Subject: Drone for dropping extinguishing balls

Hello,

We supply equipment to fire brigades. They ask for a multirotor drone that carries fire-extinguishing balls to roofs, façades and scrub that a hose can't reach. We expect to order 50 a year.

A load is sixteen balls of 150 mm and 1.3 kg; some measure 153 mm. The payload rating must be 25 kg, for heavier fillings. The pilot must see the fire and the aiming point. No more than two balls may fall on one command, the aircraft must stay balanced, and the whole load must be away within 12 seconds. A power failure must never release a ball. Loading is by hand, with the rotors dead. The ball carrier should come off for other work.

Ready to fly with 25 kg aboard, it may weigh 65 kg. It must fit a take-off circle of 2.6 m, rotors turning. For the van it has to come apart without tools, into pieces no longer than 1.3 m. We need eight minutes of hover at full load, and it must survive touchdown at 0.5 m/s on concrete with that load. One failed motor should not bring it down. It works in spray and dust, to IP64, and should warn of walls around it. Our vehicles have chargers for 44.4 V lithium packs.

We aim to pay about €40,000 each without balls, with no more than €20,000 of tooling up front.

You will build it as a small-series aircraft firm does: with your own machining, sheet-metal, composites, plastics, printing and electronics departments, and outside foundries, moulders, platers and catalogue suppliers.

Please send us a proposal.

Regards,
Purchasing, fire equipment

The designer's answer:

**Lift inside a 2.6 m circle**

I budget 31.2 kg for the aircraft with its ball carrier and packs. With 25 kg aboard that is 56.2 kg, or 551 N.

Six single rotors would be the simplest. With 50 mm between tips, the circle allows about 830 mm each, and they would hover efficiently. But if one stops, its opposite must be throttled back, and four rotors carry 138 N each instead of 92. Twelve singles in a ring shrink to about 495 mm and want twelve mounts. I choose six pods with two opposed rotors each, so a failed motor leaves a working one in the same place. The lower rotor works in the upper one's wake, and I pay for that in current.

The pods stand 825 mm from the centre with 660 mm propellers. The swept circle is 2 × (825 + 330) = 2,310 mm.

I estimate hover at 4,100 rpm, with 1.63 N m on an upper motor and 1.23 on a lower. At 150 rpm/V, 32 A continuous gives 2.0 N m and 55 A peak gives 3.5. At 5,600 rpm I expect 173 N from a pod: 6 × 173 / 551 = 1.9 times the weight. That remains to be measured.

Shaft power in hover is 6 × 2.86 N m × 429 rad/s = 7.4 kW. At 85 % efficiency that draws 195 A from 44.4 V. Three 16 Ah packs in parallel, used to three quarters, give 36 / 195 h, or 11 minutes. Each has its own switch and fuse.

I buy stators and magnet rings, and turn bases, bells and shafts around them. The base can then close the pod on an O-ring and take radial screws. Two 6900 bearings carry a 10 mm shaft; a circlip and retaining compound hold it, as the upper rotor pulls outward and the lower motor hangs upside down.

**Three arms that pull out by hand**

Six radial arms mean six joints and six plugs for the crew. Three forked arms, each with two pods, halve that. The price is a heavier root: two pods at 180 N, 422 mm beyond the lock pin's hole, give 152 N m. The spar is 50 × 1.5 tube, turned to 49.46 mm at its root. Through the pin hole its section modulus is about 1,720 mm³, so the stress is 88 MPa. 6061-T6 yields at about 276; fatigue at the hole's edge has to be worked out. A 40 × 1 branch sees 65 MPa where the fork node's spigot ends.

Carbon tubes and shells would be lighter. Lay-up tools and hand work for 50 sets pull against both price limits, and 65 kg leaves room for aluminium, so I use stock tube and milled nodes.

The spar slides 78 mm into a socket with 0.04 mm of play, and a ball-lock pin holds it. Two off-centre dogs take the twist and allow one way up only. A blind-mate plug connects as the arm goes home. The leads run inside the tubes, and a guide keeps them off the pin.

The sockets sit between two 2 mm plates of 7075, 56 mm apart, with eleven bonded shear webs. Beside the lead slot, the arm's moment puts about 3.1 kN into a plate with some 65 mm² left, or 48 MPa before the slot's corners concentrate it. A folded tray below holds the packs, which drop in from above.

**Sixteen balls, four servos**

A latch and servo for each ball would be easy to understand, but sixteen servos with horns weigh 1.0 kg and need sixteen leads. I group the balls by four round one disc. Each ball lies in a ring on a wire cradle, hinged at the outer side, whose nose rests on the disc. Four sectors of different length free the noses at 24, 40, 56 and 72 degrees.

A ball of 1.56 kg weighs 15.3 N. With levers of 82.5 and 169 mm its nose presses with 7.5 N. Four noses, at a friction of 0.3 and a 41 mm radius, need 0.37 N m; the servo gives 0.7 continuously. The load is square to the disc's motion, so it holds without power. The disc has its own bearing, and a sliding coupler keeps side load off the servo.

Two diagonally opposite discs step together, so the drops balance. Facing cradles of a fore and an aft module swing through the same space, so the controller waits 1 s between steps. Eight pairs take under 9 s. A torsion spring shuts each empty cradle.

**The rack is also the landing gear**

Separate legs would have to straddle 1.11 m of balls. Instead each module stands on four feet, 9 mm below its balls. The legs are 16 × 5 strip, bent in T4 and aged to T6, in hollow rubber shoes of about 90 N/mm.

At 0.5 m/s the energy is 7 J. If only the sixteen shoes give, and the rotors still carry the weight, they squash 3.1 mm and bring 281 N a foot. The leg's top hole, 26 mm inboard of that push, leaves 11 mm of width: 159 MPa in bending, so a leg yields near 480 N. The deceleration is 80 m/s². A quarter of 31.2 kg then loads each module's beam with 624 N, 150 mm from its clamp; the 30 × 1 tube sees 146 MPa. The yoke's two 2.5 mm plates are 51 mm deep at the pins: 2.5 kN, half a side at 355 mm, gives 213 MPa beside the pin's hole, and 7075 yields near 500.

Two ball-lock pins hang the rack from a milled belly mount. A bought gimbal camera hangs from the yoke and comes off with the rack. If the 350 g camera sits 10 mm out of balance it needs 0.03 N m, against 0.15 rated. Each module has a small aiming camera.

**Skins without expensive moulds**

Injection moulds for shells of this size don't fit €20,000. I vacuum-form hull and fairings from PC-ABS. That asks for a seam at the widest line, 1.2 degrees of draft on the end walls and edges of 5 to 6 mm radius. Nose, belly cover, mast, module housings and small blocks are sintered PA12, which needs no tool. Plates and webs are laser-cut, and foam gaskets are cut the same way. Range sensors and small radars look forward, aft, up and down, and 60 degrees to either side of the nose.

**Leads, assembly and service**

Two heavy-copper boards under the tray feed the motors, each through its own fuse. The payload has a separate converter, so a short in the rack leaves radio and flight controller alone. Outside the gimbal no wire crosses a moving joint.

The frame comes first: sockets, webs and plates, then tray, boards, keel and harness. The shells are bonded round it, and nose, belly cover and mast follow. Arms and rack are built separately and pinned on last. The hull isn't opened again; I reach what needs service through nose, belly, battery wells and sockets.

**Check against the brief**

- 25 kg payload, sixteen balls up to 153 mm: room met, with 154 mm between the pads; lift to be tested.
- Two balls a command, 12 s: met, under 9 s.
- Held without power: not met. The discs hold in steady flight, but nothing holds a ball down from above, so the flight controller bars sharp push-overs. A gust, or a power failure that stops the controller, gets round that bar, so each ball needs a strap over its top, closed by hand after loading; this costs the crew some time. How the strap hooks on, and lets the ball drop out below, has to be worked out.
- 65 kg: met on budget, at 56.2. Aluminium may add 4 to 5 kg, up to 61.2; to be weighed.
- 2.6 m circle: met, 2.31 m.
- Pieces under 1.3 m, no tools: met. The rack is longest at 1.12 m; an arm's propellers are turned lengthwise.
- Eight minutes: 11 calculated, or 9.7 with those 5 kg more; to be tested.
- Touchdown at 0.5 m/s: to be tested. Legs, beams and yoke hold by calculation with all feet down. In a first touch on one module, 7 J in four shoes would bring up to 562 N a foot, or about 390 N with the legs' own give, and even that would bend a beam; I must work out what tilting takes off, and strengthen legs and beams if that is too little. The give of the loaded cradles is open. At 1 m/s the shoes alone would bring 562 N a foot, above a leg's yield; with the legs' own give I estimate 390 N.
- One failed motor: not shown. To lift 92 N alone its partner needs about 2.86 N m, above its continuous 2.0, so the sharing between pods must be calculated, then tested.
- IP64: to be tested. Hull, pods and loudspeaker box are sealed, but the varnished windings stand in the open. So does the gimbal camera, which must be ordered to IP64.
- Obstacle warning: not met, as no sensor looks straight to the side. Each flank of the hull needs one more small radar that does; its view past rotors and rack has to be tested.
- Carrier off for other work: not met. Two pins free it, but it takes the feet and the gimbal camera along; the belly mount needs a landing frame for other loads.
- 44.4 V, view of the fire and the aiming point, balance after each pair, loading by hand with the rotors dead: met.
- Price and tooling: not costed, which I must do before release. Formed skins, sintered fittings, stock tube and four servos serve them.

I have yet to draw the ball straps, the two side radars and the landing frame into the model that follows, and I won't release it until all are in.

design.py (build123d, millimetres) builds the pieces and their assembly, and ends with product, the parts list, where each made piece names the folder of its shop programs. Its other words: bodies: what moves as one, the first standing still; joins: how the copies of a body hold; joints: a tree, each at 0 in the pose drawn; after: joints that move first; holds_by: the pair that keeps a setting, or hand, or load; flexible: thin and springy; stops: copies that meet at the end of a range; springs: their two ends; cables: drawn only; order: each copy with the way it comes from, and how far; show: about six seconds of the product at work; comes_out: pulls right out; yearly: how many are made in a year; spec: the ratings, loads, sizes and flows of such a product; drives: what moves each axis; tools: tool points with their payload; balances: it walks, flies, swims or balances. Part 1 of 5:

FILE: design.py
"""III: a twelve-rotor aircraft that drops sixteen fire-extinguishing balls.

The airframe's pieces are drawn about the rotor centre, nose to +x. An arm's +x points outward, as does a branch's and a pod's.
A motor's z counts from the middle of its pod, a drop module's from the centres of its balls.
"""
import functools
import math

from build123d import *


YEARLY = 50
DIAGONAL = 1650
FORK_R = DIAGONAL / 2 / math.sqrt(3)  # centre to fork, and fork to pod
ARM_ANGLES, SPREAD = (60, 180, 300), 60
BLADE_ANGLES = {30: (132, 132), 90: (157, 157), 150: (70, 70), 210: (96, 89), 270: (11, 11), 330: (71, 71)}  # upper and lower, by the bearing of the pod

# Fuselage; here shells and fairings are vacuum-formed, and the nose is sintered
WALL, DECK_Z, HULL_Z, NOSE_X = 1.6, 42, -186, 232
SEAM_Z, SEAM_GAP, DRAFT, TRIM = -20, 0.18, 1.2, 4  # the shells part at their widest line; their lofts run past the drafted end walls
LAP, STRIP_T, STRIP_BOND, STRIP_SPLIT = 12, 1, 0.2, -50  # strips back the shells' and fairings' seams: their lap on each half, thickness and bond line; x where the hull's three meet
EDGE_R, FLOOR_R, CREASE_R, DISH = 5, 6, 6, 35  # a formed skin's edges and creases are round, and the sides of its shallow steps slope so many degrees
BACK = [  # x, then y and z of the shoulder's lower edge, y of the chine, y and z of the deck's edge
    (-332, 118, -53, 128, 42, 38), (-298, 141, -61, 149, 52, 38), (-255, 150, -69, 158, 78, 38), (-210, 157, -77, 165, 118, 42), (-140, 166, -88, 172, 128, 42),
    (-20, 170, -104, 176, 130, 42), (60, 166, -108, 174, 130, 42), (160, 150, -108, 161, 126, 42), (NOSE_X + 7 * TRIM, 120, -108, 134, 101, 42)]
BACK_RADII, BACK_STATIONS = (10, 20, 12), 25
HULL = ((HULL_Z, [(NOSE_X + 4 * TRIM, 94, 11), (160, 119, 60), (-110, 124, 200), (-222, 114, 11), (-260, 57, 11)]),
        (-40, [(NOSE_X + 4 * TRIM, 129, 11), (160, 144, 60), (-130, 150, 200), (-228, 120, 11), (-263.5, 69, 11)]))
STUB_END, ROOT_X = 312, 324  # the grey band lies between
TAIL_NOTCH = [(-335, 154, 2), (-STUB_END, 84, 40)]  # the back is cut away round the tail arm
ROOT, ROOT_RADII = (52, -60, 80, 46, 38), (22, 24, 22)
STUB = [(80, 80, -88, 128, 84, 32), (120, 76, -86, 122, 78, 34), (170, 64, -77, 98, 58, 36), (230, 56, -68, 85, 49, 38), (STUB_END + TRIM, *ROOT)]
CHEEK = ((-134, [(183, 90, 8), (173, 143, 12), (40, 153, 12), (14, 90, 8)]), (-26, [(187, 90, 8), (165, 252, 12), (72, 238, 12), (8, 90, 8)]))
SCOOP, SCOOP_AT, SCOOP_LEAN = [(-48, 0, 4), (-44, 75, 4), (-143, 75, 4), (-141, 14, 4), (-124, 0, 4)], (158.5, -8), 33  # x, and up its floor; y and z of its lower edge
FLANK_STEP, FLANK_STEP_AT, FLANK_STEP_TURN = (30, 40), (168, 117.5, -153), -10  # length and height; the middle of its upper edge; how its floor is turned in plan
DIMPLES, DIMPLE = [(-181, 146, -88.8), (-126, 151, -97), (-41, 153, -109)], (17, 9, 7.5)  # under the shoulder: their middles; length, radius, and slope toward the nose
FACET_STEP, FACET_TILT = [(10, -7, 4), (10, 95, 4), (-92, 95, 4), (-92, 54, 4)], 1.2  # a tail sensor's flat is sunk behind a slanted edge, and runs out toward the floor
LOCK_WELL, LOCK_GAP = (18, -13.5, 8), 1  # half length, floor, corner radius; open upward
NOSE = [(NOSE_X - TRIM, 73, -186, 104, -157, 142, -22, 107, 42), (280, 52, -168, 96, -136, 124, -40, 88, 32), (335, 32, -143, 72, -110, 88, -54, 58, 10),
        (385, 18, -112, 43, -90, 52, -63, 30, -24), (418, 10, -88, 21, -78, 24, -67, 13, -54)]
NOSE_RADII, NOSE_WALL, NOSE_FLANGE = (8, 4, 4, 8), 1.5, 7
NOSE_PORT, SPAR_WAY = [(56, -174, 8), (94, -150, 8), (124, SEAM_Z + 1, 8), (94, 34, 8)], 51
VENTS = [(243, -72, 36), (263, -72, 36)]  # x, top, length
FILTER, FILTER_AT = (41, 46, 0.5), (255, -90)  # a membrane behind them lets air through and keeps water and dust out
BELLY_Z, BELLY_WALL = -219, 2
BELLY_GASKET, BELLY_GAP = (4.5, 1.5), 1  # width and free thickness of the foam on its rim, and the gap that it fills
BELLY_WELLS, WELL_DEPTH = [(-130, 45, 28), (-130, -45, 28), (-98, 0, 26), (-75, 42, 16), (-75, -42, 16)], 1.5  # in its floor: x, y, diameter
BELLY = ((BELLY_Z, [(204, 42, 20), (138, 102, 60), (-95, 104, 120), (-154, 74, 30), (-178, 34, 10)]),
         (HULL_Z - BELLY_GAP, [(223, 54, 20), (150, 112, 60), (-105, 118, 120), (-180, 90, 30), (-202, 40, 10)]))
HATCH = [(190, 45, 12), (138, 95, 20), (-100, 97, 20), (-180, 45, 12)]  # in the hull's floor
BELLY_SCREWS = [(x, s * y) for x, y in ((-160, 71), (-35, 103), (35, 103), (166, 79)) for s in (1, -1)]
COLLAR_EARS = [(x, y) for x in (22, -22) for y in (103, -103)]
NOSE_SCREWS = [(243, 36), (243, -36)]
NOSE_GASKET, NOSE_GAP = (3, 2), 1.35  # width and free thickness of the foam behind the nose's flange, and the gap that it fills
CHIN, CHIN_YS, CHIN_SINK, CHIN_PAD = (222, 264, 15, -163), (8, -8), 6.7, 2  # the bracket that holds the nose's floor: rear, front, half width, top
HULL_SCREWS, HULL_SEAT, HULL_WAY = [(286, 24.5), (286, -24.5)], 3, 9  # up into each arm socket, through a block that is bonded in the shell
SHELL_SEAT = 34  # floor of the grooves for the nose's screws
SEAL_WASHERS, SEAL_T, SEAL_SQUEEZE = {2.5: 5.5, 3: 6, 4: 8}, 1, 0.2  # rubber under the skin's screws: outside by thread; thickness
MAST = [(41, -309, -224, 20), (95, -316, -247, 17), (152, -320, -270, 15)]  # z, rear, front, half width
MAST_FOOT, MAST_WALL = BACK[0][-1], 2
MAST_FOOT_PLAN, MAST_FOOT_T = [(-223, 14, 6), (-278, 32, 6), (-294, 32, 6), (-308, 16, 4)], 6
MAST_KEY = (-270, 20)  # x and diameter of its hollow spigot
CAP_X, CAP_Z, CAP_D, CAP_H, CAP_SEAM = -295, 155, 112, 18, 7
CAP_SCREWS = [(CAP_X, 28), (CAP_X, -28)]
BLISTER = (-244, 0, 113)  # on the mast's front edge
LOOKOUT = (278, 0, 29)  # the upward sensor, sunk in the nose's roof, clear of radome and rotors
TAIL_EYE_Z, TAIL_EYE, TAIL_EYE_NECK, BEZEL = -158, (40, 22, 2.5), 12, 3
KEEL_POCKET, KEEL_POCKET_W = [(-290, -210, 10), (-219, -210, 10), (-220, -172.6, 10), (-248, -147.4, 14), (-249, -112, 10), (-290, -112, 10)], 56  # x, z, radius
KEEL_CAMERA = [(-259, -137.5), (-269, -150), (-267, -173), (-240, -193), (-223, -191), (-223, -169.9)]  # x, z
KEEL_CAMERA_W, KEEL_PORT = 43, (-234, 14)  # the port's x and diameter
ARMING = (-268, 53, 37.9)
RADAR_X, GIMBAL_PORT_X = 130, 78

# With their webs they bear 60 MPa in hover and 130 at full thrust, and hold an arm against twist with 16 kN m/rad or more.
PLATE_T, PLATE_GAP = 2, 56
PLATE_Z = PLATE_GAP / 2
PLATE_HALF, PLATE_BOW = (226, 122), 96  # the half width at the bow
TONGUE = [(95, 66), (205, 40), (260, 32), (308, 32)]  # radius, half width
FRAME_BOLTS = [(x, y) for x in (-186, -65, 65, 186) for y in (106, -106)]
WEB_T, WEB_PLAY, WEB_TAB, WEB_SLOT, WEB_HOLE = 1, 0.1, 12, 1.5, 32  # shear webs, tabbed and bonded between the plates
RAIL_Y, RAIL_HALF, RAIL_TABS, RAIL_HOLES = 113, 196, (-186, -145, -100, -45, 0, 45, 100, 145, 186), (-165, -110, -65, -20, 125, 168)
ARM_WEB_TO, TAIL_WEB, CROSS_WEB_X = 232, ((-199, 108), (-244, 33)), 72
NOSE_WEB, NOSE_WEB_TAPER = ((199, 108), (310, 34)), (60, 10)  # it carries the avionics' lobe: from and to in plan; its run at full height, and its height at the tip
TAIL_GUSSET = [(-200, 122), (-232, 80), (-280, 28)]
SHELF_BOLTS = [(x, s * y) for x, y in ((238, 68), (304, 26)) for s in (1, -1)]
SHELF_T, SHELF_Z = 2, -PLATE_Z - PLATE_T - PLATE_GAP
SPACER_D, SPACER_THREAD = 8, (9, 11)  # depth of thread and of drilling
TRAY_T, TRAY_R, TRAY_HALF, TRAY_FLOOR, TRAY_FLANGE = 2, 2, (202, 93), -123, 114
TRAY_WINDOWS = [(x, (length, 66, 14)) for x, length in ((-137, 98), (0, 112), (137, 98))]
TRAY_SCALLOP, TRAY_SCALLOP_XS = (84, 20, 8), (-125, 0, 125)  # centred on the flanges' edges, between the bolts
# Two V-braced bulkheads, riveted into the tray between the packs, take the rack's side loads up to the frame
BULKHEAD_X, BULKHEAD_T, BULKHEAD_R, BULKHEAD_FLANGE, BULKHEAD_TOP, BULKHEAD_PLAY = 71, 1, 1, 16.5, -35, 0.1
BULKHEAD_NOTCH, BULKHEAD_WINDOW = [(76, BULKHEAD_TOP), (0, -96)], [(82, -62), (82, -112), (20, -112)]  # y and z, on the port side
RIVET, RIVET_X, RIVET_ZS, RIVET_YS, RIVET_HOLE = (4, 8.4, 1.7, 5.8), 80, (-44, -76, -108), (76, 21, -21, -76), 4.1  # blind: shank, head and its height, set end
CLINCH_HOLE = 4.2  # for an M3 clinch nut or standoff
POSTS, POST_D, POST_THREAD = [(x, y) for x in (65, -65) for y in (84, -84)], 12, (14, 17)
KEEL_T, KEEL_Z, KEEL_SIZE, KEEL_SINK = 6, -216, (82, 102), 11.2
SOCKET_FROM, SOCKET_TO, SOCKET_W, SOCKET_WINDOW = 218, 308, 60, (236, 274, 6, 7.5)  # the window: from, to, rails, corner radius
SOCKET_SCREWS = [(x, y) for x in (225.5, 300) for y in (24.5, -24.5)]
SOCKET_BORE, SOCKET_THREAD, SOCKET_DRILLED = 49.5, 9.5, 11.5
# An arm's receptacle goes in and comes out through the socket's mouth, on a spare length of its leads
RECEPTACLE_D, RECEPTACLE_L, RECEPTACLE_SCREWS = 34, 14, [(0, 20), (0, -20)]  # its barrel, and its length behind the socket; the screws' y and z
RECEPTACLE_FLANGE, RECEPTACLE_EAR, RECEPTACLE_WINGS = (46, 8), 4, (38, 0.3)  # on the socket's floor, inside the spar: diameter, thickness; under the screws; its key in the dogs' slot: width, play
LEAD_SLOT = (SOCKET_FROM - RECEPTACLE_L / 2, 12, 42, 5.5)  # radius, length, width and corner in the lower plate
LINER_WALL, LINER_FLANGE = 1, (1.5, 1.2)  # edge guards in the cable ways
LOCK_D, LOCK_UP_R, LOCK_SIDE_R, ARM_LOCK_GRIP, RACK_LOCK_GRIP = 8, 292, 281, 90, 80
LOCK_SEAL = (LOCK_D, 15, 1.5)  # foam under an arm pin's collar: bore, outside, thickness
BATTERY, BATTERY_CORNER, BATTERY_XS = (110, 180), 12, (-144, 0, 144)
BATTERY_WINDOW = (BATTERY[0] + 3, BATTERY[1] + 5, BATTERY_CORNER + 1)  # in the deck
BATTERY_KEY = (35, 10, 4)  # x, width and depth of a groove in a pack's port end, for a tongue in each plate: a turned pack stops on the upper one
DECK_GASKET, DECK_GAP = (3, 4), 2.9  # width and free thickness of the foam under a pack's cap, and the gap that it fills; ASTM D1056 2A1, 25 to 65 N against the pack's own 39
COLLAR_WALL, COLLAR_LIP = 1.5, 4  # of the collar that backs the deck under that foam
LATCH_HOOK, LATCH_PLAY = 1.6, 0.5  # the foam lifts a pack so far off the tray, against its latches
BATTERY_CAP = ((DECK_Z + DECK_GAP, [(68, 98, 10)]), (54, [(64, 95, 10)]), (75, [(42, 84, 10)]))
DOCK, DOCK_EARS = (50, 22, 18), 60  # the packs' blade sockets
BLADE_SIZE, BLADE_CHAMFER, DOCK_FUNNEL = (36, 8, 16), 1.5, 3  # they catch a blade 4.5 off, where the plates leave it 2.1
BUS_SIZE, BUS_T, BUS_Y, BUS_LIFT = (340, 56), 2, 45, 8  # distribution boards
BUS_HOLES = [(x, y) for x in (-163, -24, 163) for y in (21, -21)]
BUS_OUTLETS, BUS_AUX, BUS_PAYLOAD, BUS_POLES = (26, 48, 82, 104, -92, -114), 124, -38, (8, 3.6)  # x of each motor's socket, and of the power module's and the payload converter's pads; a pack's and a motor's poles lie so far to each side
BUS_Z = TRAY_FLOOR - TRAY_T - BUS_LIFT

# Arms
SPAR_D, SPAR_WALL, SPAR_FROM, SPAR_FIT = 50, 1.5, 230, 0.04  # its root is turned down to the socket's bore, less this play
DOG_Z, DOG_L, DOG_FIT = (-6, 12), 10, 0.03  # two dogs on the spar's end, off centre, enter a slot in the socket's floor before the plug mates, and take the arm's twist
PLUG_KEY, PLUG_NOSE = (6, 5), (30, 12, 7)  # width and length of its key in the spar's notch; diameter, height of the flat and length of the nose
PLUG_FACE = SPAR_FROM + RECEPTACLE_FLANGE[1]
GUIDE, GUIDE_WALL = (273, 300), 1.2  # tunnels lead the lock pin past the spar's leads
BRANCH_D, BRANCH_WALL = 40, 1
NODE_A, NODE_H, SPIGOT_L, BOND, TUBE_BOND = 26, 50, 32, 0.1, 0.4  # from the fork to each tube's end; the play of a bonded seat, and of one in a raw tube
NODE_STEP, NODE_COLLAR = (3, 41), (SPAR_D - 0.4, 12)  # beyond this x the node is thinned to this height; diameter and length of its round collar behind the spar
NODE_BORES, NODE_PORT, NODE_FILLET = (44, 35), 12, 9
PIN_D, PIN_CLEAR, SPIGOT_CHAMFER = 4, 4.2, 0.8  # a dowel is tight in the spigot and bonded in the tube
ROOT_GASKET, ROOT_GAP, ROOT_RECESS = (SOCKET_BORE, 64, 6), 0.8, 3.4  # foam round the spar, sunk in the grey band: bore, outside, thickness
FAIRING_WALL = 1.3
FAIRING = [  # run; inner and outer edge in plan; top and bottom; their flats as shares of the width; corner radius
    (0, ROOT_X, 80, ROOT_X, -80, 38, -60, 0.575, 0.65, 24), (55, 372, 72, 386, -72, 36, -55, 0.57, 0.63, 23), (115, 420, 64, 458, -66, 34, -49, 0.58, 0.62, 22),
    (170, 455, 66, 530, -44, 33, -43, 0.6, 0.62, 21), (210, 481, 81, 559, 6, 30, -35, 0.58, 0.6, 20), (250, 501, 104, 563, 58, 26, -27, 0.54, 0.54, 20),
    (295, 524, 137, 571, 109, 24, -24, 0.5, 0.5, 20), (345, 551, 181.5, 596, 155.5, 21.45, -21.45, 0.52, 0.52, 20)]
FAIRING_CUFF = 10  # each end runs on straight so far, and is bonded to its branch
FAIRING_STRIP_ENDS = (88, 132)  # from the fork, on the flank and in the crotch; beyond them the branch backs the seam, and both halves are bonded to it
CROTCH_SWELL = (0.3, 200, 85)  # the formed wall is thicker round the crotch, so the strips stand further off it: by how much, at what run, and how far to each side
FAIRING_RISE = 4.6  # degrees by which the seam rises, from the hull's to the tubes' axes at the branches' ends
FLUTE = [(342, 14, -62, 6), (372, 24, -44, 10), (470, 22, -35, 10), (532, 12, -44, 5)]  # under the trunk: x, half width, roof, radius
EYE_X, EYE_D = 560, 16  # the sensor in the fork
ANTENNA_X, ANTENNA_Z, ANTENNA_STEM = 515, 34, 8
FORK_DIMPLES, FORK_DIMPLE_R = [(538, 11, -36), (538, -11, -36)], 5  # under the sensor

# Pods and motors
POD_D, POD_H, POD_SEAT_D, POD_SEAT_Z, POD_GROOVE_Z, POD_GROOVE = 88, 72, 82, 28, 26, (1.5, 0.8)
POD_RECESS = [(38, POD_SEAT_Z), (38, 25.5), (36, 23.5), (36, 21), (35, BRANCH_D / 2)]  # radius and height, from the motor's seat down to the floor
POD_ROOM = (-27, 38, 33, 39.5, 9)  # rear, front, half width, radius, corner radius
COLLAR_D, COLLAR_FROM, COLLAR_TO, NECK_D, NECK_BORE, SPIGOT_BORE = 41, -68, -38.5, 34, 28, 35
POD_PIN_X = -32.5
SINK_Y, SINK_SIZE, SINK_BASE, SINK_H, SINK_FINS, SINK_FIN_T, SINK_HUMP = 37.5, (46, 45), 2.5, 10, 8, 2, 31
SINK_SCREWS = [(19.5, 14), (-19.5, -14)]
ESC, ESC_WINDOW = (30, 38, 17), (31, 40, 3.5)
LAMP_X, LAMP_H, LENS, LENS_X, LAMP_BOARD = 42, 51, (26, 43, 2), 45, (21, 38, 1)
LAMP_SCREWS, LAMP_SEAT = [(y, z) for y in (17.5, -17.5) for z in (16, -16)], 43
LAMP_PORT = (0, 8, 5)  # y, z, diameter
BASE_T, BASE_SCREW_Z, BASE_SCREW_ANGLES = 8, 32, (45, 135, 225, 315)
BASE_THREAD, BASE_DRILLED, BASE_SINK = 9, 11, 6.7
BASE_POCKET, BASE_ROOF = (14, 38, 6, 3.5), 1.2  # inner and outer radius, spoke, corner radius; the roof over them keeps the pod shut
BASE_SEAL, BASE_CHAMFER = (79, 1.5), 2  # an O-ring, crushed in the corner of the motor's seat
PHASE_PORTS, PHASE_D = [(x, 26.5) for x in (-7, 0, 7)], 3  # the phase leads are potted in them
BEARING = (10, 22, 6, 13.8)  # 6900 2RS C3: bore, outside, width, inner ring
BEARING_ZS, BEARING_STEP, BEARING_SEAT, SHAFT_FIT = (28, 48), 20, BEARING[1] - 0.015, 0.025  # outer rings pressed, N7; the shaft, f7, slides into the inner ones, and retaining compound sets under the preload
# A wave spring, 4.95 free and 44 N/mm, preloads them. End play and the rings' and clip's tolerances widen its gap by up to 0.4, so it gives 68 to 86 N.
WAVE_WASHER, WAVE_GAP, WAVE_BITE = (10.2, 14, 0.3, 3), 3, 0.15  # bore, outside, thickness, turns; the gap that it fills, and how far it is drawn into each seat
HUB_TOP = BEARING_ZS[1] + BEARING[2]
STATOR_D, STATOR_BORE, STATOR_Z, STATOR_H, TEETH, COIL = 72, 28, 39, 16, 24, (22, 33.5, 2.5)
MAGNET_RING_D, MAGNETS, AIR_GAP = 81, 28, 0.5
BELL_D, BELL_Z, BELL_ROOF, BELL_TOP, BELL_CHAMFER, BELL_SPOKES = 84, STATOR_Z - 1, 58, 61, 2.5, 6
BELL_WINDOW = (17, 37.5, 5, 2.5)
SHAFT_END, SHAFT_COLLAR_D, CLIP_GROOVE, CLIP_T = 25, 14, (9.6, 1.1), 1  # DIN 471 10 x 1
CLIP_Z = BEARING_ZS[0] - CLIP_T  # the groove's loaded flank
PROP_D, PROP_HUB_D, PROP_HUB_H, PROP_Z, PROP_PLATE_T, PROP_LAND = 660, 30, 7, 64, 2, 0.8
PROP_SCREWS = [(0, 10), (0, -10)]
BLADE = [  # radius, leading and trailing edge, pitch angle, thickness, height of the face at the axis
    (8, 11, -11, 0, 4.5, 1), (25, 12, -13, 6, 4.5, 1.2), (45, 15, -21, 13, 4.5, 3), (85, 21, -33, 21, 4.2, 4), (140, 19, -28, 14, 3.6, 4),
    (210, 16, -22, 9.5, 3, 4), (280, 13, -16, 7, 2.3, 4), (315, 11, -13, 6, 1.9, 4), (PROP_D / 2, 7, -12, 6, 1.5, 4)]

# Rack
BALL_D, BALL_PITCH, BALL_Z, MODULE_X, BEAM_Y, BEAM_Z = 150, 180, -495, 186, 388, -381
BALL_R = BALL_PITCH / math.sqrt(2)  # from the module's axis
BEAM_D, BEAM_WALL, BEAM_PORT, BEAM_WAY = 30, 1, 16, 12  # a hollow key in each saddle enters the port, and sets the clamp level while it is bonded
CLAMP, CLAMP_FLANGE, CLAMP_H, CLAMP_RIB = (72, 52), 6, 18, 4  # the halves close on each other, and the bond to the beam bears 300 N m
CLAMP_SCREWS = [(x, y) for x in (17, -17) for y in (21, -21)]
MOUNT, MOUNT_Z, MOUNT_POCKET, MOUNT_GASKET = (69.6, 90), -254, ((63, 50), (32, 84), 35), 2
MOUNT_ROOM = 1.5  # to the belly cover, all round
MOUNT_BOLTS = [(x, y) for x in (25, -25) for y in (34, -34)]
RACK_LOCKS, RACK_LOCK_Z, RACK_LOCK_HOLE = (33, -33), -243, LOCK_D + 0.2
# A rack pin's grip of 80 spans the yoke's 75.2, give or take 0.7, so its balls always come out; foam under its handle keeps them against the rear plate
PIN_COLLAR = (LOCK_D + 0.5, 16, 6)  # bore, outside, free thickness
YOKE_TUBE, YOKE_SPAN = (70, 30, 1.2, 2), (66, 346)  # bonded between the yoke's plates on each side, 8 kN m/rad against pitch: width, height, wall, corner; from y to y
YOKE_T, YOKE_X = 2.5, YOKE_TUBE[0] / 2
YOKE = [(0, -221, -256), (62, -221, -256), (350, -254, -290), (408, -254, -290)]  # y, top and bottom of the band that backs the tubes
YOKE_KEEL = (198, -272)  # the plates are deepest where the moment peaks: y and z of their lower corner. The limit landing, 3 kN, brings 340 MPa, and they yield at 500
YOKE_BOLTS, YOKE_SLOTS, YOKE_SLOT, YOKE_PORT = [(363, -270), (399, -270)], (165, 232, 299), (58, 22), (110, 18)  # the port: y, diameter
HANGER_TOP, HANGER_STEP, HANGER_Y, HANGER_PORT = -251, -303, (352, 414), (-18, -281, 16)  # the port: x, z, diameter
GROMMET_GRIP = 0.2  # a round grommet is so much larger than its port, all round
HANGER_BAND, HANGER_OVAL = (10, 1.2), (-10, -335, 22, 10)  # on its outer face: height and rise of a raised band; x, z, length and width of a blind recess
HANGER_BOND, HANGER_BOSS = 0.15, (14, 8)  # its bolts clamp metal sleeves, and it is bonded to these and to both plates: the bond line; diameter and length of a sleeve's seats
BRACE, BRACE_ENDS, BRACE_LIP, LUG_T = (25, 20, 1, 2), ((-96, 62, -240), (-57.5, 368, -280)), 12, 6
SLEEVE_D, SLEEVE_WALL = 10, 2
POD_BOX, BOX_Z, BOX_WALL, LID_T = (-121, 45), (-264, -225), 2.5, 1.5  # the loudspeaker box: rear, half width; floor and rim
BOX_GAP, BOX_RIBS, BOX_RIB = 11, (-252, -258), (56, 2, 1)  # room for the rack pins' tips before it; z of the ribs on its flanks, and their length, width and rise
LID_GASKET, LID_GAP = 1.5, 1  # foam under its lid, and the gap that it fills
GROMMET = (12, 11, 1.5)  # a split grommet drops into a notch in the rim, so that leads go in with their plugs on: width, depth, flange
BOX_X = (POD_BOX[0] - YOKE_X - YOKE_T - BOX_GAP) / 2
BOX_EARS, BOX_POSTS = [(52, -236), (-52, -236)], [(BOX_X + x, y) for x in (28, -28) for y in (38, -38)]
RELEASE_BOARD, RELEASE_BOARD_Z, RELEASE_HOLES = (64, 64, 1.6), -242, [(x, y) for x in (27, -27) for y in (27, -27)]
RELEASE_INLET, RELEASE_SOUND, SERVO_PORT_Y, CAMERA_PORT_Y, PORT_XS = (-27, 0), (28, 0), 27, 19.5, {1: 15, -1: 3}  # its sockets; the last by the module, fore or aft
SPEAKER_D, SPEAKER_H = 57, 17
GIMBAL_Z, GIMBAL_SCREWS, GIMBAL_BASE = -335, [(x, y) for y in (54, -54) for x in (20, -20)], (52, 120, 3)  # the gimbal hangs from the rack, and comes off with it
BRACKET, BRACKET_Z, GEL_MOUNT = (13, 16), YOKE[0][2], (12, 8)  # width and height of its brackets; diameter and height of the gel mounts, 15 Hz under its weight
GIMBAL_TOP = BRACKET_Z - GEL_MOUNT[1]
RING_T, RING_Z, RING_BORE, RING_D, RING_SHIFT, RING_TAB = 4, 6.5, 155, 171, 2.5, (93, 44)  # each ring tapers toward its hinge; a ball sinks 1 mm
HUB_PLAN, HUB_FLARE, HUB_WALL = (62, 9), (25, 60), 2
HUB_SCREWS = [(53, 0), (0, 53), (-53, 0), (0, -53)]
HUB_PORT = (13.5, 45.5, 10)  # the aiming camera's lead, with its plug on
SERVO, SERVO_AXIS, SERVO_EARS, SERVO_UP, SERVO_DOWN = (40.4, 20), 10.1, (54.5, 2.5), 10, 26.7  # standard servo
SERVO_MID = SERVO_AXIS - SERVO[0] / 2
SERVO_HOLES = [(SERVO_MID + x, y) for x in (24.75, -24.75) for y in (5, -5)]
SERVO_Z, HORN_TOP, HORN_BOSS, HORN_SCREWS = RING_Z + RING_T + SERVO_EARS[1], 16.6, 6.4, [(7, 0), (-7, 0)]
DISC_T, DISC_R, DISC_ROOT, DISC_Z = 4, 41, 29, SERVO_Z - HORN_TOP - 1.5
DISC_RAMP, DISC_SKIRT = (3, 4.5), (37, -22.5)  # rise and run, to lift a nose that hangs a little; inner radius and foot of the wall that stalls the servo on a lower one
DISC_BEARING, DISC_BEARING_Z, DISC_BOND = (17, 26, 5, 19.9), -16, 0.3  # 6803 2RS; it carries the noses, and the servo only turns the disc. It is bonded with this play, which takes up the sintered seats' scatter
# The facing cradles of a fore and an aft module swing through the same room, so the sectors free them two steps apart. The release board moves only two diagonally opposite
# discs at a time, by one step, and then waits 1 s; a cradle is out of that room again within 0.4 s.
SECTOR_LEAD, SECTOR_CLEAR, RELEASES = 6, 12, (56, 24, 40, 72)  # the disc's angle at which each bay's cradle is free
STEPS = sorted(RELEASES)
COUPLER, COUPLER_PLAY, COUPLER_FLOAT, DISC_BOSS = (28, 18, 3, 2), 0.25, 1.25, (19, 1)  # an Oldham slider lets the servo's axis lie so far off the disc's, any way; radius and height of its seat
NOSE_WAY = [(60, 10), (51, 10), (45, 7.5), (DISC_ROOT + 1, 7.5)]  # radius and half width of a nose's slot
NOSE_PLAY = 0.8  # room above the nose
WIRE_D, WIRE_R, GROOVE = 3, 4.5, 3.2  # spring-hard wire: a ball that rides the cradle to its stop brings 630 MPa, and it yields at 1,100
HINGE = (82.5, 20, RING_Z - GROOVE / 2)  # from the ball's centre, +x away from the hub
NOSE_ROOT, NOSE_TIP, CRADLE_LOW = -80, -93, (0, 31, -70)
BLOCK, BLOCK_X, BLOCK_CHAMFER, BLOCK_SCREWS = (15, 32, 14, 2), 78, 8, [(88.5, 12.5), (88.5, -12.5)]  # the chamfer lets the falling ball by
HINGE_SLEEVE, TANG_SLOT = (8, 16.6), (1.5, 3)  # bonded on both ends of the cradle's wire, to close the loop: diameter, length; width and length of the slot for the spring's tang
SPRING_WIRE, SPRING_R, SPRING_PITCH, SPRING_TURNS, SPRING_PRELOAD = 1, 5, 1.1, 12, 165  # wound up by so many degrees when the cradle is shut
SPRING_BEND, SPRING_TANG, SPRING_LEG, SPRING_HOLE = 1.5, 1.7, 9, 2.5  # the tang ends so far from the axis; the leg stands in the block's hole
SPRING_ROOM = (88.5, 8.5, 7.6, 1.5)  # in block and ring plate: outer end, half width, depth, corner radius
PAD = (77, 85, 24, 4)  # inner and outer radius, length, thickness: a ball of 153 still falls through
STAND_T, STAND_R, STAND_W, STAND_Z, STAND_KNEE, STAND_SLOPE, STAND_FOOT = 5, 6.5, 16, -26, 68, 66, 17
STAND_WAIST = (10, 36, 48)  # under the base an arm is so wide, and widens between these radii
SHOE_SOLE, SHOE_WALL, SHOE_GRIP, SHOE_HOLLOW = 8, 1.5, 11, (4.5, 8)  # rubber of 60 Shore A on each foot, 90 N/mm; the diameter and pitch of the two bores in its sole
FOOT_Z, RUNGS = -84, (14, 24.5, 35)
AIR_Z = -BALL_Z - FOOT_Z  # the rotor centre above the feet

# Avionics: x, y, z of the seat; length, width, height; pitch of the ears
CONTROLLER = ((276, 0, SHELF_Z + 4), (44.3, 94.5, 17.3))
RADIO = ((270, 0, SHELF_Z - SHELF_T), (56, 64, 18), 76)
CONVERTER = ((262, -27, -PLATE_Z), (44, 36, 16), 56)
SIGNAL_HUB = ((262, 27, -PLATE_Z), (44, 40, 14), 56)
PAYLOAD_CONVERTER = ((0, 0, KEEL_Z + KEEL_T), (36, 52, 14), 62)  # the keel plate is its heat sink

MOTOR_KV, MOTOR_AMPS, MOTOR_RPM = 150, (32, 55), 5600  # continuous and peak

UP, DOWN = (Align.CENTER, Align.CENTER, Align.MIN), (Align.CENTER, Align.CENTER, Align.MAX)
FLIP, SLOPE = Rot(180, 0, 0), math.tan(math.radians(DRAFT))


# ---------------------------------------------------------------- outlines and lofts
def bends(spots, radii):
    """Start, middle and end of the arc that rounds each inner corner of a run of points."""
    arcs = []
    for before, spot, after, radius in zip(spots, spots[1:], spots[2:], radii):
        back, on = (before - spot).normalized(), (after - spot).normalized()
        half = math.radians(back.get_angle(on)) / 2
        leg, rise = radius / math.tan(half), radius / math.sin(half) - radius
        arcs.append((spot + back * leg, spot + (back + on).normalized() * rise, spot + on * leg))
    return arcs


def rounded(corners, plane=Plane.XY):
    """A closed outline on plane through corners (u, v, radius)."""
    spots = [plane.from_local_coords((u, v)) for u, v, _ in corners]
    arcs = bends([spots[-1], *spots, spots[0]], [r for _, _, r in corners])
    return Wire([edge for arc, after in zip(arcs, arcs[1:] + arcs[:1]) for edge in (Edge.make_three_point_arc(*arc), Edge.make_line(arc[2], after[0]))])


def both_sides(half):
    """A section from the corners of one side, listed from the bottom up."""
    return [*half, *((-u, v, r) for u, v, r in reversed(half))]


def plan(half):
    """A plan from the corners of the port side, listed from the nose aft."""
    return [*half, *((x, -y, r) for x, y, r in reversed(half))]


def inset(corners, wall, lean=None):
    """Anticlockwise corners moved inward by wall; with lean, the side that ends at each corner by so many walls."""
    out, lean = [], lean or [1] * len(corners)
    for before, (u, v, r), after, p, q in zip(corners[-1:] + corners, corners, corners[1:] + corners[:1], lean, lean[1:] + lean[:1]):
        a, b = Vector(u - before[0], v - before[1]).normalized(), Vector(after[0] - u, after[1] - v).normalized()
        spot = Vector(u, v) + Vector(-a.Y - b.Y, a.X + b.X) * (p * wall / (1 + a.dot(b))) + (a * ((p - q) * wall / a.cross(b).Z) if p != q else Vector())
        out.append((spot.X, spot.Y, max(r - wall, 1)))
    return out


def eased(rows, count):
    """count rows at even steps of their first number, on curves through the given ones that never overshoot."""
    rates = [[(v - u) / (b[0] - a[0]) for u, v in zip(a, b)] for a, b in zip(rows, rows[1:])]
    slopes = [rates[0], *([2 * p * q / (p + q) if p * q > 0 else 0 for p, q in zip(a, b)] for a, b in zip(rates, rates[1:])), rates[-1]]
    out = []
    for i in range(count):
        s = rows[0][0] + (rows[-1][0] - rows[0][0]) * i / (count - 1)
        k = min(sum(row[0] <= s for row in rows), len(rows) - 1) - 1
        h = rows[k + 1][0] - rows[k][0]
        t = (s - rows[k][0]) / h
        out.append([(1 + 2 * t) * (1 - t) ** 2 * a + t * (1 - t) ** 2 * h * p + t * t * (3 - 2 * t) * b + t * t * (t - 1) * h * q
                    for a, b, p, q in zip(rows[k], rows[k + 1], slopes[k], slopes[k + 1])])
    return out


def section(sizes, radii):
    return both_sides(list(zip(sizes[0::2], sizes[1::2], radii)))


def crowned(sizes, radius, level):
    """A flank's sizes with its chine's height put in, such that the rounded chine is widest at level."""
    low_y, low_z, y, top_y, top_z = sizes
    z = level
    for _ in range(6):
        above, below = math.atan2(y - top_y, top_z - z), math.atan2(y - low_y, z - low_z)
        z = level + radius * math.sin((above - below) / 2) / math.cos((above + below) / 2)
    return low_y, low_z, y, z, top_y, top_z


def leans(levels):
    """For each side of each level (place, corners) of a loft: how many walls it must move in, to leave one wall square to its slope."""
    def between(low, high):
        moves = [Vector(b[:2]) - Vector(a[:2]) for a, b in zip(low[1], high[1])]
        sides = [(Vector(b[:2]) - Vector(a[:2])).normalized() for a, b in zip(low[1][-1:] + low[1], low[1])]
        return [math.hypot(1, side.cross(a + b).Z / 2 / (high[0] - low[0])) for side, a, b in zip(sides, moves[-1:] + moves, moves)]
    spans = [between(*pair) for pair in zip(levels, levels[1:])]
    return [[(p + q) / 2 for p, q in zip(below, above)] for below, above in zip(spans[:1] + spans, spans + spans[-1:])]


def faceted(rows, radii, count, wall=0, ends=(0, 0), seam=None):
    """A solid along X through rows (x, then y and z of each corner from the bottom up). With wall: its room, whose ends move in by so many walls. With seam: formed from sheet, and widest there."""
    rows = [row if seam is None else [row[0], *crowned(row[1:], radii[1], seam)] for row in eased(rows, count)]
    rows[0][0] += wall * ends[0]
    rows[-1][0] -= wall * ends[1]
    levels = [(row[0], section(row[1:], radii)) for row in rows]
    return Solid.make_loft([rounded(inset(corners, wall, seam and lean), Plane.YZ.offset(x)) for (x, corners), lean in zip(levels, leans(levels))])


def shortened(levels, wall, ends):
    """Levels (z, corners) whose first and last move in by so many walls."""
    def moved(level, toward, by):
        share = by / abs(toward[0] - level[0])
        return level[0] + share * (toward[0] - level[0]), [[u + share * (v - u) for u, v in zip(a, b)] for a, b in zip(level[1], toward[1])]
    return [moved(*levels[:2], wall * ends[0]), *levels[1:-1], moved(*levels[:-3:-1], wall * ends[1])]


def stacked(levels, wall=0, ends=(1, 1)):
    """A ruled solid through levels (z, anticlockwise corners), from the bottom up; wall and ends as for faceted."""
    return Solid.make_loft([rounded(inset(corners, wall), Plane.XY.offset(z)) for z, corners in shortened(levels, wall, ends)], ruled=True)


def leaning(levels, wall):
    """As stacked, for sides that lean far."""
    levels = shortened(levels, wall, (1, 1))
    return Solid.make_loft([rounded(inset(corners, wall, lean), Plane.XY.offset(z)) for (z, corners), lean in zip(levels, leans(levels))], ruled=True)


def rod(start, way, d, length):
    return Solid.make_cylinder(d / 2, length, Plane(start, z_dir=way))


def capsule(length, radius):
    with BuildPart() as pill:
        with BuildSketch(Plane.XZ):
            SlotCenterToCenter(length, 2 * radius, rotation=90)
            split(bisect_by=Plane.YZ, keep=Keep.BOTTOM)
        revolve(axis=Axis.Z)
    return pill.part


def oblong(x0, x1, y0, y1, radius):
    return [(x1, y1, radius), (x0, y1, radius), (x0, y0, radius), (x1, y0, radius)]


def slab(x0, x1, y0, y1, z0, z1):
    return Solid.make_box(x1 - x0, y1 - y0, z1 - z0, Plane((x0, y0, z0)))


def turned(profile, axis=Axis.Z):
    """A solid of revolution from corners (radius, place along the axis)."""
    spots = [(r, 0, s) if axis == Axis.Z else (s, 0, r) for r, s in profile]
    return Solid.revolve(Face(Wire.make_polygon(spots)), 360, axis)


def spoke_windows(inner, outer, spoke, corner, count, start):
    """The windows between count spokes, the first of which points to start."""
    with BuildSketch() as windows:
        Circle(outer)
        Circle(inner, mode=Mode.SUBTRACT)
        with PolarLocations(outer / 2 + 1, count, start):
            Rectangle(outer, spoke, mode=Mode.SUBTRACT)
        fillet(windows.vertices(), corner)
    return windows.sketch


def polar(radius, angle):
    return radius * math.cos(math.radians(angle)), radius * math.sin(math.radians(angle))


def spun(spot, angle):
    """A point in plan, turned about the origin."""
    c, s = polar(1, angle)
    return spot[0] * c - spot[1] * s, spot[0] * s + spot[1] * c


# ---------------------------------------------------------------- fuselage
PORT_ARM = Rot(0, 0, ARM_ANGLES[0])
SIDE_LOCK_Y = ARM_LOCK_GRIP - SOCKET_W / 2  # the seat of a front arm's lock pin
TAIL_LOCK_Z = PLATE_Z - ARM_LOCK_GRIP
HULL_UNDER = -62  # about where the skin lies under the arm sockets
HULL_BOSSES = [spun(spot, angle) for angle in ARM_ANGLES for spot in HULL_SCREWS]
MAST_SCREWS = [(-x, y) for x, y in HULL_SCREWS]
DECK_SCREWS = [(bay + x, y) for bay in BATTERY_XS for x, y in COLLAR_EARS]
FRAME_TOP = PLATE_Z + PLATE_T
REACH = DIAGONAL / 2  # a block of this size holds the whole fuselage


def tail_facet(side):
    """The flat between the flank and the rear wall, from its lower front corner: z outward, x down."""
    (low, (*_, a, b)), (high, (*_, c, _)) = HULL
    a, b, c = (Vector(x, side * y, z) for (x, y, _), z in ((a, low), (b, low), (c, high)))
    normal = (b - a).cross(c - a).normalized() * side
    return Plane(a, x_dir=-normal.cross(b - a).normalized() * side, z_dir=normal)


def facet_floor(side):
    return Plane(tail_facet(side).location * Pos(-FLOOR_R, 0, 0) * Rot(0, -FACET_TILT, 0))


FACET_W = (Vector(HULL[0][1][-1][:2]) - Vector(HULL[0][1][-2][:2])).length
TAIL_EYES = [facet_floor(side).location * Pos(HULL_Z - TAIL_EYE_Z + FLOOR_R, side * FACET_W / 2, 0) for side in (1, -1)]


def dish(corners, floor, wall, height):
    """What is cut away for a shallow step with sloping sides, from anticlockwise corners on its floor."""
    edge, flare = wall * math.tan(math.radians(DISH / 2)), height / math.tan(math.radians(DISH))
    cut = Solid.make_loft([rounded(inset(corners, -edge - grow), Plane.XY.offset(rise - wall)) for grow, rise in ((0, 0), (flare, height))], ruled=True)
    return floor.location * round_ended(cut, 0, CREASE_R + wall)


def dishes(wall):
    """On the port side: the scoop between tail and front arm, the step in the flank, the tail sensor's flat, and the dimples under the shoulder."""
    length, height = FLANK_STEP
    scoop = Plane((0, *SCOOP_AT), x_dir=(-1, 0, 0), z_dir=(0, *polar(1, SCOOP_LEAN)))
    flank = Plane(Pos(*FLANK_STEP_AT) * Rot(0, 0, FLANK_STEP_TURN) * Rot(-90 - DRAFT, 0, 0))
    return [dish([(-x, up, r) for x, up, r in reversed(SCOOP)], scoop, wall, 20), dish(oblong(-length / 2, length / 2, 0, height, 4), flank, wall, 12), dish(FACET_STEP, facet_floor(1), wall, 5),
            *(Pos(*spot) * Rot(0, 90 + DIMPLE[2], 0) * capsule(DIMPLE[0], DIMPLE[1] + wall) for spot in DIMPLES)]


def end_walls(wall):
    """The bow, the stubs' ends and the tail's notch, drafted both ways from the seam."""
    c, s = polar(1, ARM_ANGLES[0])
    corners = plan([(NOSE_X, (STUB_END - NOSE_X * c) / s, 2), (*spun((STUB_END, 100), ARM_ANGLES[0]), 2), *TAIL_NOTCH])
    return Solid.make_loft([rounded(inset(corners, wall + abs(z - SEAM_Z) * SLOPE), Plane.XY.offset(z)) for z in (HULL_Z - 10, SEAM_Z, DECK_Z + 10)], ruled=True)


def round_ended(solid, end, radius):
    """With the edges of its lowest (0) or highest (-1) face rounded."""
    return solid.fillet(radius, solid.edges().group_by(Axis.Z)[end])


def hull(wall):
    """With the keel camera's pocket in its rear corner."""
    side = rounded(inset(KEEL_POCKET, -wall), Plane.XZ)
    pocket = Solid.make_loft([Pos(0, s * (KEEL_POCKET_W / 2 + wall), HULL_Z) * Rot(s * DRAFT, 0, 0) * Pos(0, 0, -HULL_Z) * side for s in (1, -1)], ruled=True)
    with BuildPart() as tub:
        add(stacked([(z, plan(half)) for z, half in HULL], wall))
        add(pocket.fillet(EDGE_R + wall, [edge for edge in pocket.edges() if (edge @ 0).Y * (edge @ 1).Y > 0]), mode=Mode.SUBTRACT)
        fillet([*tub.edges(Select.NEW), *tub.edges().group_by(Axis.Z)[0]], FLOOR_R - wall)
    return tub.part


@functools.cache
def port_side(wall, waist=False):
    """The fuselage's port half as one solid, or with wall the room inside it; with waist, only what shapes its seam."""
    half, floor, corner = LOCK_WELL
    well = [(z, oblong(LOCK_SIDE_R - half - z * SLOPE, LOCK_SIDE_R + half + z * SLOPE, -110, LOCK_GAP - SIDE_LOCK_Y + z * SLOPE, corner)) for z in (floor, DECK_Z + 4)]
    edge, crease, stub = EDGE_R - wall, CREASE_R + wall, PORT_ARM * faceted(STUB, ROOT_RADII, 8, wall, seam=SEAM_Z)
    with BuildPart() as body:
        add(faceted(BACK, BACK_RADII, BACK_STATIONS, wall, seam=SEAM_Z))
        for limb in [stub] if waist else (hull(wall), stub, round_ended(leaning(CHEEK, wall), 0, edge)):
            add(limb)
            fillet(body.edges(Select.NEW), crease)
        add(end_walls(wall), mode=Mode.INTERSECT)
        fillet(body.edges(Select.NEW), edge)
        add(PORT_ARM * round_ended(stacked(well, -wall), 0, EDGE_R + wall), mode=Mode.SUBTRACT)
        fillet(body.edges(Select.NEW), edge)
        add(dishes(wall)[0] if waist else dishes(wall), mode=Mode.SUBTRACT)
        Box(REACH, REACH, REACH, align=(Align.CENTER, Align.MIN, Align.CENTER), mode=Mode.INTERSECT)
    return body.part


@functools.cache
def fuselage(wall):
    with BuildPart() as body:
        add(port_side(wall))
        mirror(about=Plane.XZ)
    return body.part


def end_ways():
    """For the spars and the frame's bow."""
    return [*(Rot(0, 0, angle) * rod((STUB_END - 5, 0, 0), (1, 0, 0), SPAR_WAY, 8) for angle in ARM_ANGLES),
            Solid.extrude(Face(rounded(both_sides(NOSE_PORT), Plane.YZ.offset(NOSE_X - 7))), (10, 0, 0))]


@functools.cache
def port_skin():
    """As it is formed, with the ways routed out of its end walls."""
    with BuildPart() as half:
        add(port_side(0))
        add(port_side(WALL), mode=Mode.SUBTRACT)
        add(end_ways(), mode=Mode.SUBTRACT)
    return half.part


def skin(up):
    """The upper (1) or the lower (-1) shell."""
    with BuildPart() as shell:
        add(port_skin())
        with Locations((0, 0, SEAM_Z + up * SEAM_GAP / 2)):
            Box(REACH, REACH, REACH, align=UP if up > 0 else DOWN, mode=Mode.INTERSECT)
        mirror(about=Plane.XZ)
    return shell.part


@functools.cache
def seam_band():
    """Inside the shells' seam, on the port side. Its strips are bonded in the lower shell first, and line up the upper."""
    with BuildPart() as band:
        add(slab(-REACH, NOSE_X - 7, -1, REACH, SEAM_Z - LAP, SEAM_Z + LAP))
        add(port_side(WALL + STRIP_BOND, True), mode=Mode.INTERSECT)
        add([port_side(WALL + STRIP_BOND + STRIP_T, True), *end_ways()], mode=Mode.SUBTRACT)
        with Locations((STRIP_SPLIT, 0, SEAM_Z)):
            Box(2 * STRIP_BOND, REACH, REACH, mode=Mode.SUBTRACT)
    return band.solids().sort_by(lambda strip: min(corner.X for corner in strip.vertices()))


def make_tail_strip():
    with BuildPart() as strip:
        add(seam_band()[0])
        mirror(about=Plane.XZ)
    return strip.part


def make_port_strip():
    with BuildPart() as strip:
        add(seam_band()[1])
    return strip.part


def make_starboard_strip():
    with BuildPart() as strip:
        add(seam_band()[1].mirror(Plane.XZ))
    return strip.part


SIDE_LOCKS = [Rot(0, 0, s * ARM_ANGLES[0]) * Pos(LOCK_SIDE_R, -s * SIDE_LOCK_Y, 0) * Rot(s * 90, 0, 0) for s in (1, -1)]


def upper_holes():
    """Place (z outward) and diameter of each hole that is drilled."""
    return [*((Pos(x, y, DECK_Z), 3) for x, y in DECK_SCREWS), *((Pos(x, y, MAST_FOOT), 4.5) for x, y in MAST_SCREWS), (Pos(*ARMING), 12.2), (Pos(MAST_KEY[0], 0, MAST_FOOT), MAST_KEY[1] + 0.5),
            *((at * Pos(0, 0, -LOCK_GAP), LOCK_D + 1) for at in SIDE_LOCKS)]

def lower_holes():
    return [*((Pos(x, y, HULL_UNDER) * FLIP, HULL_WAY) for x, y in HULL_BOSSES), *((Pos(x, y, HULL_Z) * FLIP, 3.4) for x, y in BELLY_SCREWS), (Pos(-LOCK_UP_R, 0, HULL_UNDER) * FLIP, LOCK_SEAL[1] + 2),
            (Pos(KEEL_PORT[0], 0, -163) * FLIP, KEEL_PORT[1]), *((at, TAIL_EYE_NECK + 0.2) for at in TAIL_EYES)]


def drilled(holes, depth):
    return [at * rod((0, 0, depth), (0, 0, -1), d, 2 * depth) for at, d in holes]


def make_upper_shell():
    with BuildPart() as shell:
        add(skin(1))
        with BuildSketch(Plane.XY.offset(DECK_Z - 4)):
            with Locations(*[(x, 0) for x in BATTERY_XS]):
                RectangleRounded(*BATTERY_WINDOW)
        extrude(amount=6, mode=Mode.SUBTRACT)
        add(drilled(upper_holes(), 4), mode=Mode.SUBTRACT)
    return shell.part


def make_lower_shell():
    with BuildPart() as shell:
        add(skin(-1))
        extrude(Face(rounded(plan(HATCH), Plane.XY.offset(HULL_Z - 1))), 5, dir=(0, 0, 1), mode=Mode.SUBTRACT)
        add(drilled(lower_holes(), 13), mode=Mode.SUBTRACT)
    return shell.part


def make_deck_collar():
    """Bonded under a battery window, it stands on the upper plate and takes the gasket's push and the deck screws'."""
    length, width, corner = BATTERY_WINDOW
    height = DECK_Z - WALL - FRAME_TOP
    with BuildPart() as collar:
        for grow, low in ((COLLAR_WALL, 0), (COLLAR_LIP, height - COLLAR_WALL)):
            with BuildSketch(Plane.XY.offset(low)):
                RectangleRounded(length + 2 * grow, width + 2 * grow, corner + grow)
            extrude(amount=height - low)
        with BuildSketch():
            with Locations(*COLLAR_EARS):
                Circle(3.5)
            with Locations(*[(x, 0) for x, _ in COLLAR_EARS[::2]]):
                Rectangle(2, 2 * COLLAR_EARS[0][1])
        extrude(amount=height)
        with BuildSketch():
            RectangleRounded(*BATTERY_WINDOW)
            with Locations(*COLLAR_EARS):
                Circle(3 / 2)
        extrude(amount=height, mode=Mode.SUBTRACT)
    return collar.part


def make_mast_seat():
    """Bonded under the deck, round a mast screw."""
    return make_washer(4.5, 10, MAST_FOOT - WALL - FRAME_TOP)


def hull_block(angle, lock=False):
    """Bonded in the lower shell under an arm socket, in that arm's frame: a well for each hull screw, and at the tail the lock pin's way."""
    (x, y), down, depth = HULL_SCREWS[0], (0, 0, -1), 45
    with BuildPart() as block:
        add([slab(x - 1, x + 1, -y, y, -FRAME_TOP - depth, -FRAME_TOP), *(rod((*spot, -FRAME_TOP), down, HULL_WAY + 3.6, depth) for spot in HULL_SCREWS)])
        add([rod((*spot, HULL_UNDER + 8), down, HULL_WAY + 10, 20) for spot in HULL_SCREWS])
        if lock:
            add([rod((LOCK_UP_R, 0, -FRAME_TOP), down, LOCK_D + 5, depth), rod((LOCK_UP_R, 0, HULL_UNDER + 8), down, LOCK_SEAL[1] + 9, 20)])
        add(Rot(0, 0, -angle) * fuselage(WALL), mode=Mode.INTERSECT)
        if lock:
            add(rod((LOCK_UP_R, 0, TAIL_LOCK_Z + LOCK_GAP), (0, 0, 1), LOCK_SEAL[1] + 1.5, 5))
            add([rod((LOCK_UP_R, 0, -FRAME_TOP), down, LOCK_D + 1, depth), rod((LOCK_UP_R, 0, TAIL_LOCK_Z + LOCK_GAP), down, LOCK_SEAL[1] + 1.5, 5)], mode=Mode.SUBTRACT)
        add([cut for spot in HULL_SCREWS for cut in (rod((*spot, -FRAME_TOP - HULL_SEAT), down, HULL_WAY, depth), rod((*spot, -FRAME_TOP), down, 4.5, depth))], mode=Mode.SUBTRACT)
    return block.part


def make_front_hull_block():
    return hull_block(ARM_ANGLES[0])


def make_tail_hull_block():
    return hull_block(ARM_ANGLES[1], True)


def make_nut_block():
    """Bonded on the hull's floor, with a blind hole for a belly screw's insert."""
    with BuildPart() as block:
        add(turned([(2, 0), (6, 0), (6, 1.2), (4, 3.2), (4, 8), (0, 8), (0, 6.8), (2, 6.8)]))
    return block.part


def root_outline(grow=0):
    return inset(section(crowned(ROOT, ROOT_RADII[1], SEAM_Z), ROOT_RADII), -grow)


def oval(length, width):
    return oblong(-length / 2, length / 2, -width / 2, width / 2, width / 2 - 0.5)


def make_sensor_bezel():
    """The raised rim round a tail sensor; a piece of its own."""
    length, width, _ = TAIL_EYE
    with BuildPart() as bezel:
        with BuildSketch():
            SlotOverall(length + 2 * BEZEL, width + 2 * BEZEL)
            SlotOverall(length + 0.4, width + 0.4, mode=Mode.SUBTRACT)
        extrude(amount=BEZEL)
        chamfer(bezel.faces().sort_by(Axis.Z)[-1].outer_wire().edges(), 1.2)
    return bezel.part


NOSE_EYE = (NOSE[-1][0], 0, -71)


def behind_bow(more=0):
    """All that lies behind the nose's rim, which follows the hull's drafted front wall."""
    front = [(NOSE_X + NOSE_GAP + more - abs(z - SEAM_Z) * SLOPE, -200, z) for z in (-240, SEAM_Z, 100)]
    return Solid.extrude(Face(Wire.make_polygon([*front, (150, -200, 100), (150, -200, -240)])), (0, 400, 0))


def screw_grooves(grow, floor):
    """A groove in the nose's roof for each screw, open toward the tip; grown, the rib under it."""
    rows = [(235.5 - 4 * grow, 3.5, floor + 0.1), (238, 3.6, floor), (250, 3.8, floor), (300, 4.6, floor - 0.8)]
    return [Solid.make_loft([rounded(oblong(y - half - grow, y + half + grow, z, 60, 0.6), Plane.YZ.offset(x)) for x, half, z in rows], ruled=True) for _, y in NOSE_SCREWS]


def nose_room(wall):
    return faceted(NOSE, NOSE_RADII, 8, wall, (-0.2, 1.4)).cut(*screw_grooves(0.8 * wall, FRAME_TOP), rod((*LOOKOUT[:2], LOOKOUT[2] - 5), (0, 0, 1), EYE_D + 8, 20))


def gills():
    """In x and z; the hull breathes through them."""
    return [[(x - 4.5, top - length, 2.7), (x + 2, top - length + 1, 2.7), (x + 8, top, 3), (x - 5, top, 3)] for x, top, length in VENTS]


def nose_flank(x, z):
    """The nose's half width below its chine, near the hull."""
    (x0, y0), (x1, y1) = ((row[0], row[3] + (row[5] - row[3]) * (z - row[4]) / (row[6] - row[4])) for row in NOSE[:2])
    return y0 + (y1 - y0) * (x - x0) / (x1 - x0)


def filter_place(side):
    """On a flat land inside the flank, z inward."""
    x, z = FILTER_AT
    middle, ahead, above = (Vector(u, side * nose_flank(u, v), v) for u, v in ((x, z), (x + 1, z), (x, z + 1)))
    return Plane(middle, x_dir=ahead - middle, z_dir=(ahead - middle).cross(above - middle) * side).offset(NOSE_WALL + 1.2).location


NOSE_ROWS = eased(NOSE, 39)


def chin_place(y):
    """A screw's place in the nose's floor, z outward."""
    before, here, after = (Vector(row[0], y, row[2]) for row in NOSE_ROWS[4:7])
    return Plane(here, x_dir=after - before, z_dir=Vector(0, 1, 0).cross(after - before)).offset(-0.15).location


CHIN_SCREWS, CHIN_SEAT = [chin_place(y) for y in CHIN_YS], CHIN_PAD + SEAL_T - SEAL_SQUEEZE  # the depth of their sealing washers' seats


def nose_rim(less, lift=0):
    return inset([(y, z + lift, r) for y, z, r in section(NOSE_ROWS[1][1:], NOSE_RADII)], less)


def make_nose():
    flange = behind_bow(NOSE_WALL).cut(Solid.extrude(Face(rounded(nose_rim(NOSE_FLANGE), Plane.YZ)), (2 * NOSE_X, 0, 0)))
    lands = [filter_place(side) * Pos(0, 0, -6) * make_block(FILTER[0] + 1, FILTER[1] + 1, 6, 4) for side in (1, -1)]
    with BuildPart() as nose:
        add(faceted(NOSE, NOSE_RADII, 8))
        add(nose_room(NOSE_WALL).cut(flange, *lands, chin_place(0) * slab(-7, 7, -CHIN[2], CHIN[2], -CHIN_PAD, 0)), mode=Mode.SUBTRACT)
        add([behind_bow(), *screw_grooves(0, SHELL_SEAT), rod(LOOKOUT, (0, 0, 1), EYE_D + 4, 10), rod(LOOKOUT, (0, 0, -1), EYE_D + BOND, 6)], mode=Mode.SUBTRACT)
        add([at * turned([(0, 0.6), (CHIN_SINK / 2 + 0.6, 0.6), (1.7, 1.7 - CHIN_SINK / 2), (1.7, -4), (0, -4)]) for at in CHIN_SCREWS], mode=Mode.SUBTRACT)
        extrude([Face(rounded(corners, Plane.XZ)) for corners in gills()], 150, both=True, mode=Mode.SUBTRACT)
        add([rod((x, y, PLATE_Z), (0, 0, 1), 3.4, 7) for x, y in NOSE_SCREWS] + [rod(NOSE_EYE, (-1, 0, 0), EYE_D + BOND, 8)], mode=Mode.SUBTRACT)
    return nose.part


def make_nose_bracket():
    """Hooks over the sill of the bow's port and reaches along the nose's floor."""
    rear, front, half, top = CHIN
    sill = NOSE_PORT[0][1]
    wall = NOSE_X - (SEAM_Z - sill) * SLOPE
    hook = [(rear, sill - 7), (wall - WALL - 0.3, sill - 7), (wall - WALL - 0.3, sill), (wall + 6, sill), (wall + 6, top), (rear, sill + 5)]
    with BuildPart() as bracket:
        add(slab(wall + 3, front, -half, half, nose_rim(NOSE_FLANGE + 0.3)[0][1], top))
        split(bisect_by=Plane(chin_place(0)).offset(-CHIN_PAD), keep=Keep.BOTTOM)
        with BuildSketch(Plane.XZ):
            Polygon(*hook, align=None)
        extrude(amount=half, both=True)
        add([at * rod((0, 0, 0), (0, 0, -1), d, depth) for at in CHIN_SCREWS for d, depth in ((4, 10), (SEAL_WASHERS[3] + 1, CHIN_SEAT))], mode=Mode.SUBTRACT)
    return bracket.part


def nose_gasket(keep):
    """Drawn flat, from the seam: x runs across, y up."""
    with BuildPart() as gasket:
        with BuildSketch():
            add(Face(rounded(nose_rim(NOSE_FLANGE - NOSE_GASKET[0], -SEAM_Z))))
            add(Face(rounded(nose_rim(NOSE_FLANGE, -SEAM_Z))), mode=Mode.SUBTRACT)
            split(bisect_by=Plane.ZX, keep=keep)
        extrude(amount=NOSE_GASKET[1], dir=(0, 0, 1))
    return gasket.part


def make_upper_nose_gasket():
    return nose_gasket(Keep.TOP)


def make_lower_nose_gasket():
    return nose_gasket(Keep.BOTTOM)


def make_deck_gasket():
    length, width, corner = BATTERY_WINDOW
    with BuildPart() as gasket:
        with BuildSketch():
            RectangleRounded(length + 2 * DECK_GASKET[0], width + 2 * DECK_GASKET[0], corner + DECK_GASKET[0])
            RectangleRounded(*BATTERY_WINDOW, mode=Mode.SUBTRACT)
        extrude(amount=DECK_GASKET[1])
    return gasket.part


def make_gill_filter():
    with BuildPart() as pad:
        with BuildSketch():
            RectangleRounded(*FILTER[:2], 4)
        extrude(amount=FILTER[2])
    return pad.part


PAYLOAD_PORT, PANEL = Pos(-194, 0, -203) * Rot(0, -90, 0), 2.5
PORTS = [PAYLOAD_PORT, Pos(GIMBAL_PORT_X, 0, BELLY_Z) * FLIP]  # for the rack's and the gimbal's plugs


def belly_rim(less=0):
    return inset(plan(BELLY[1][1]), less)
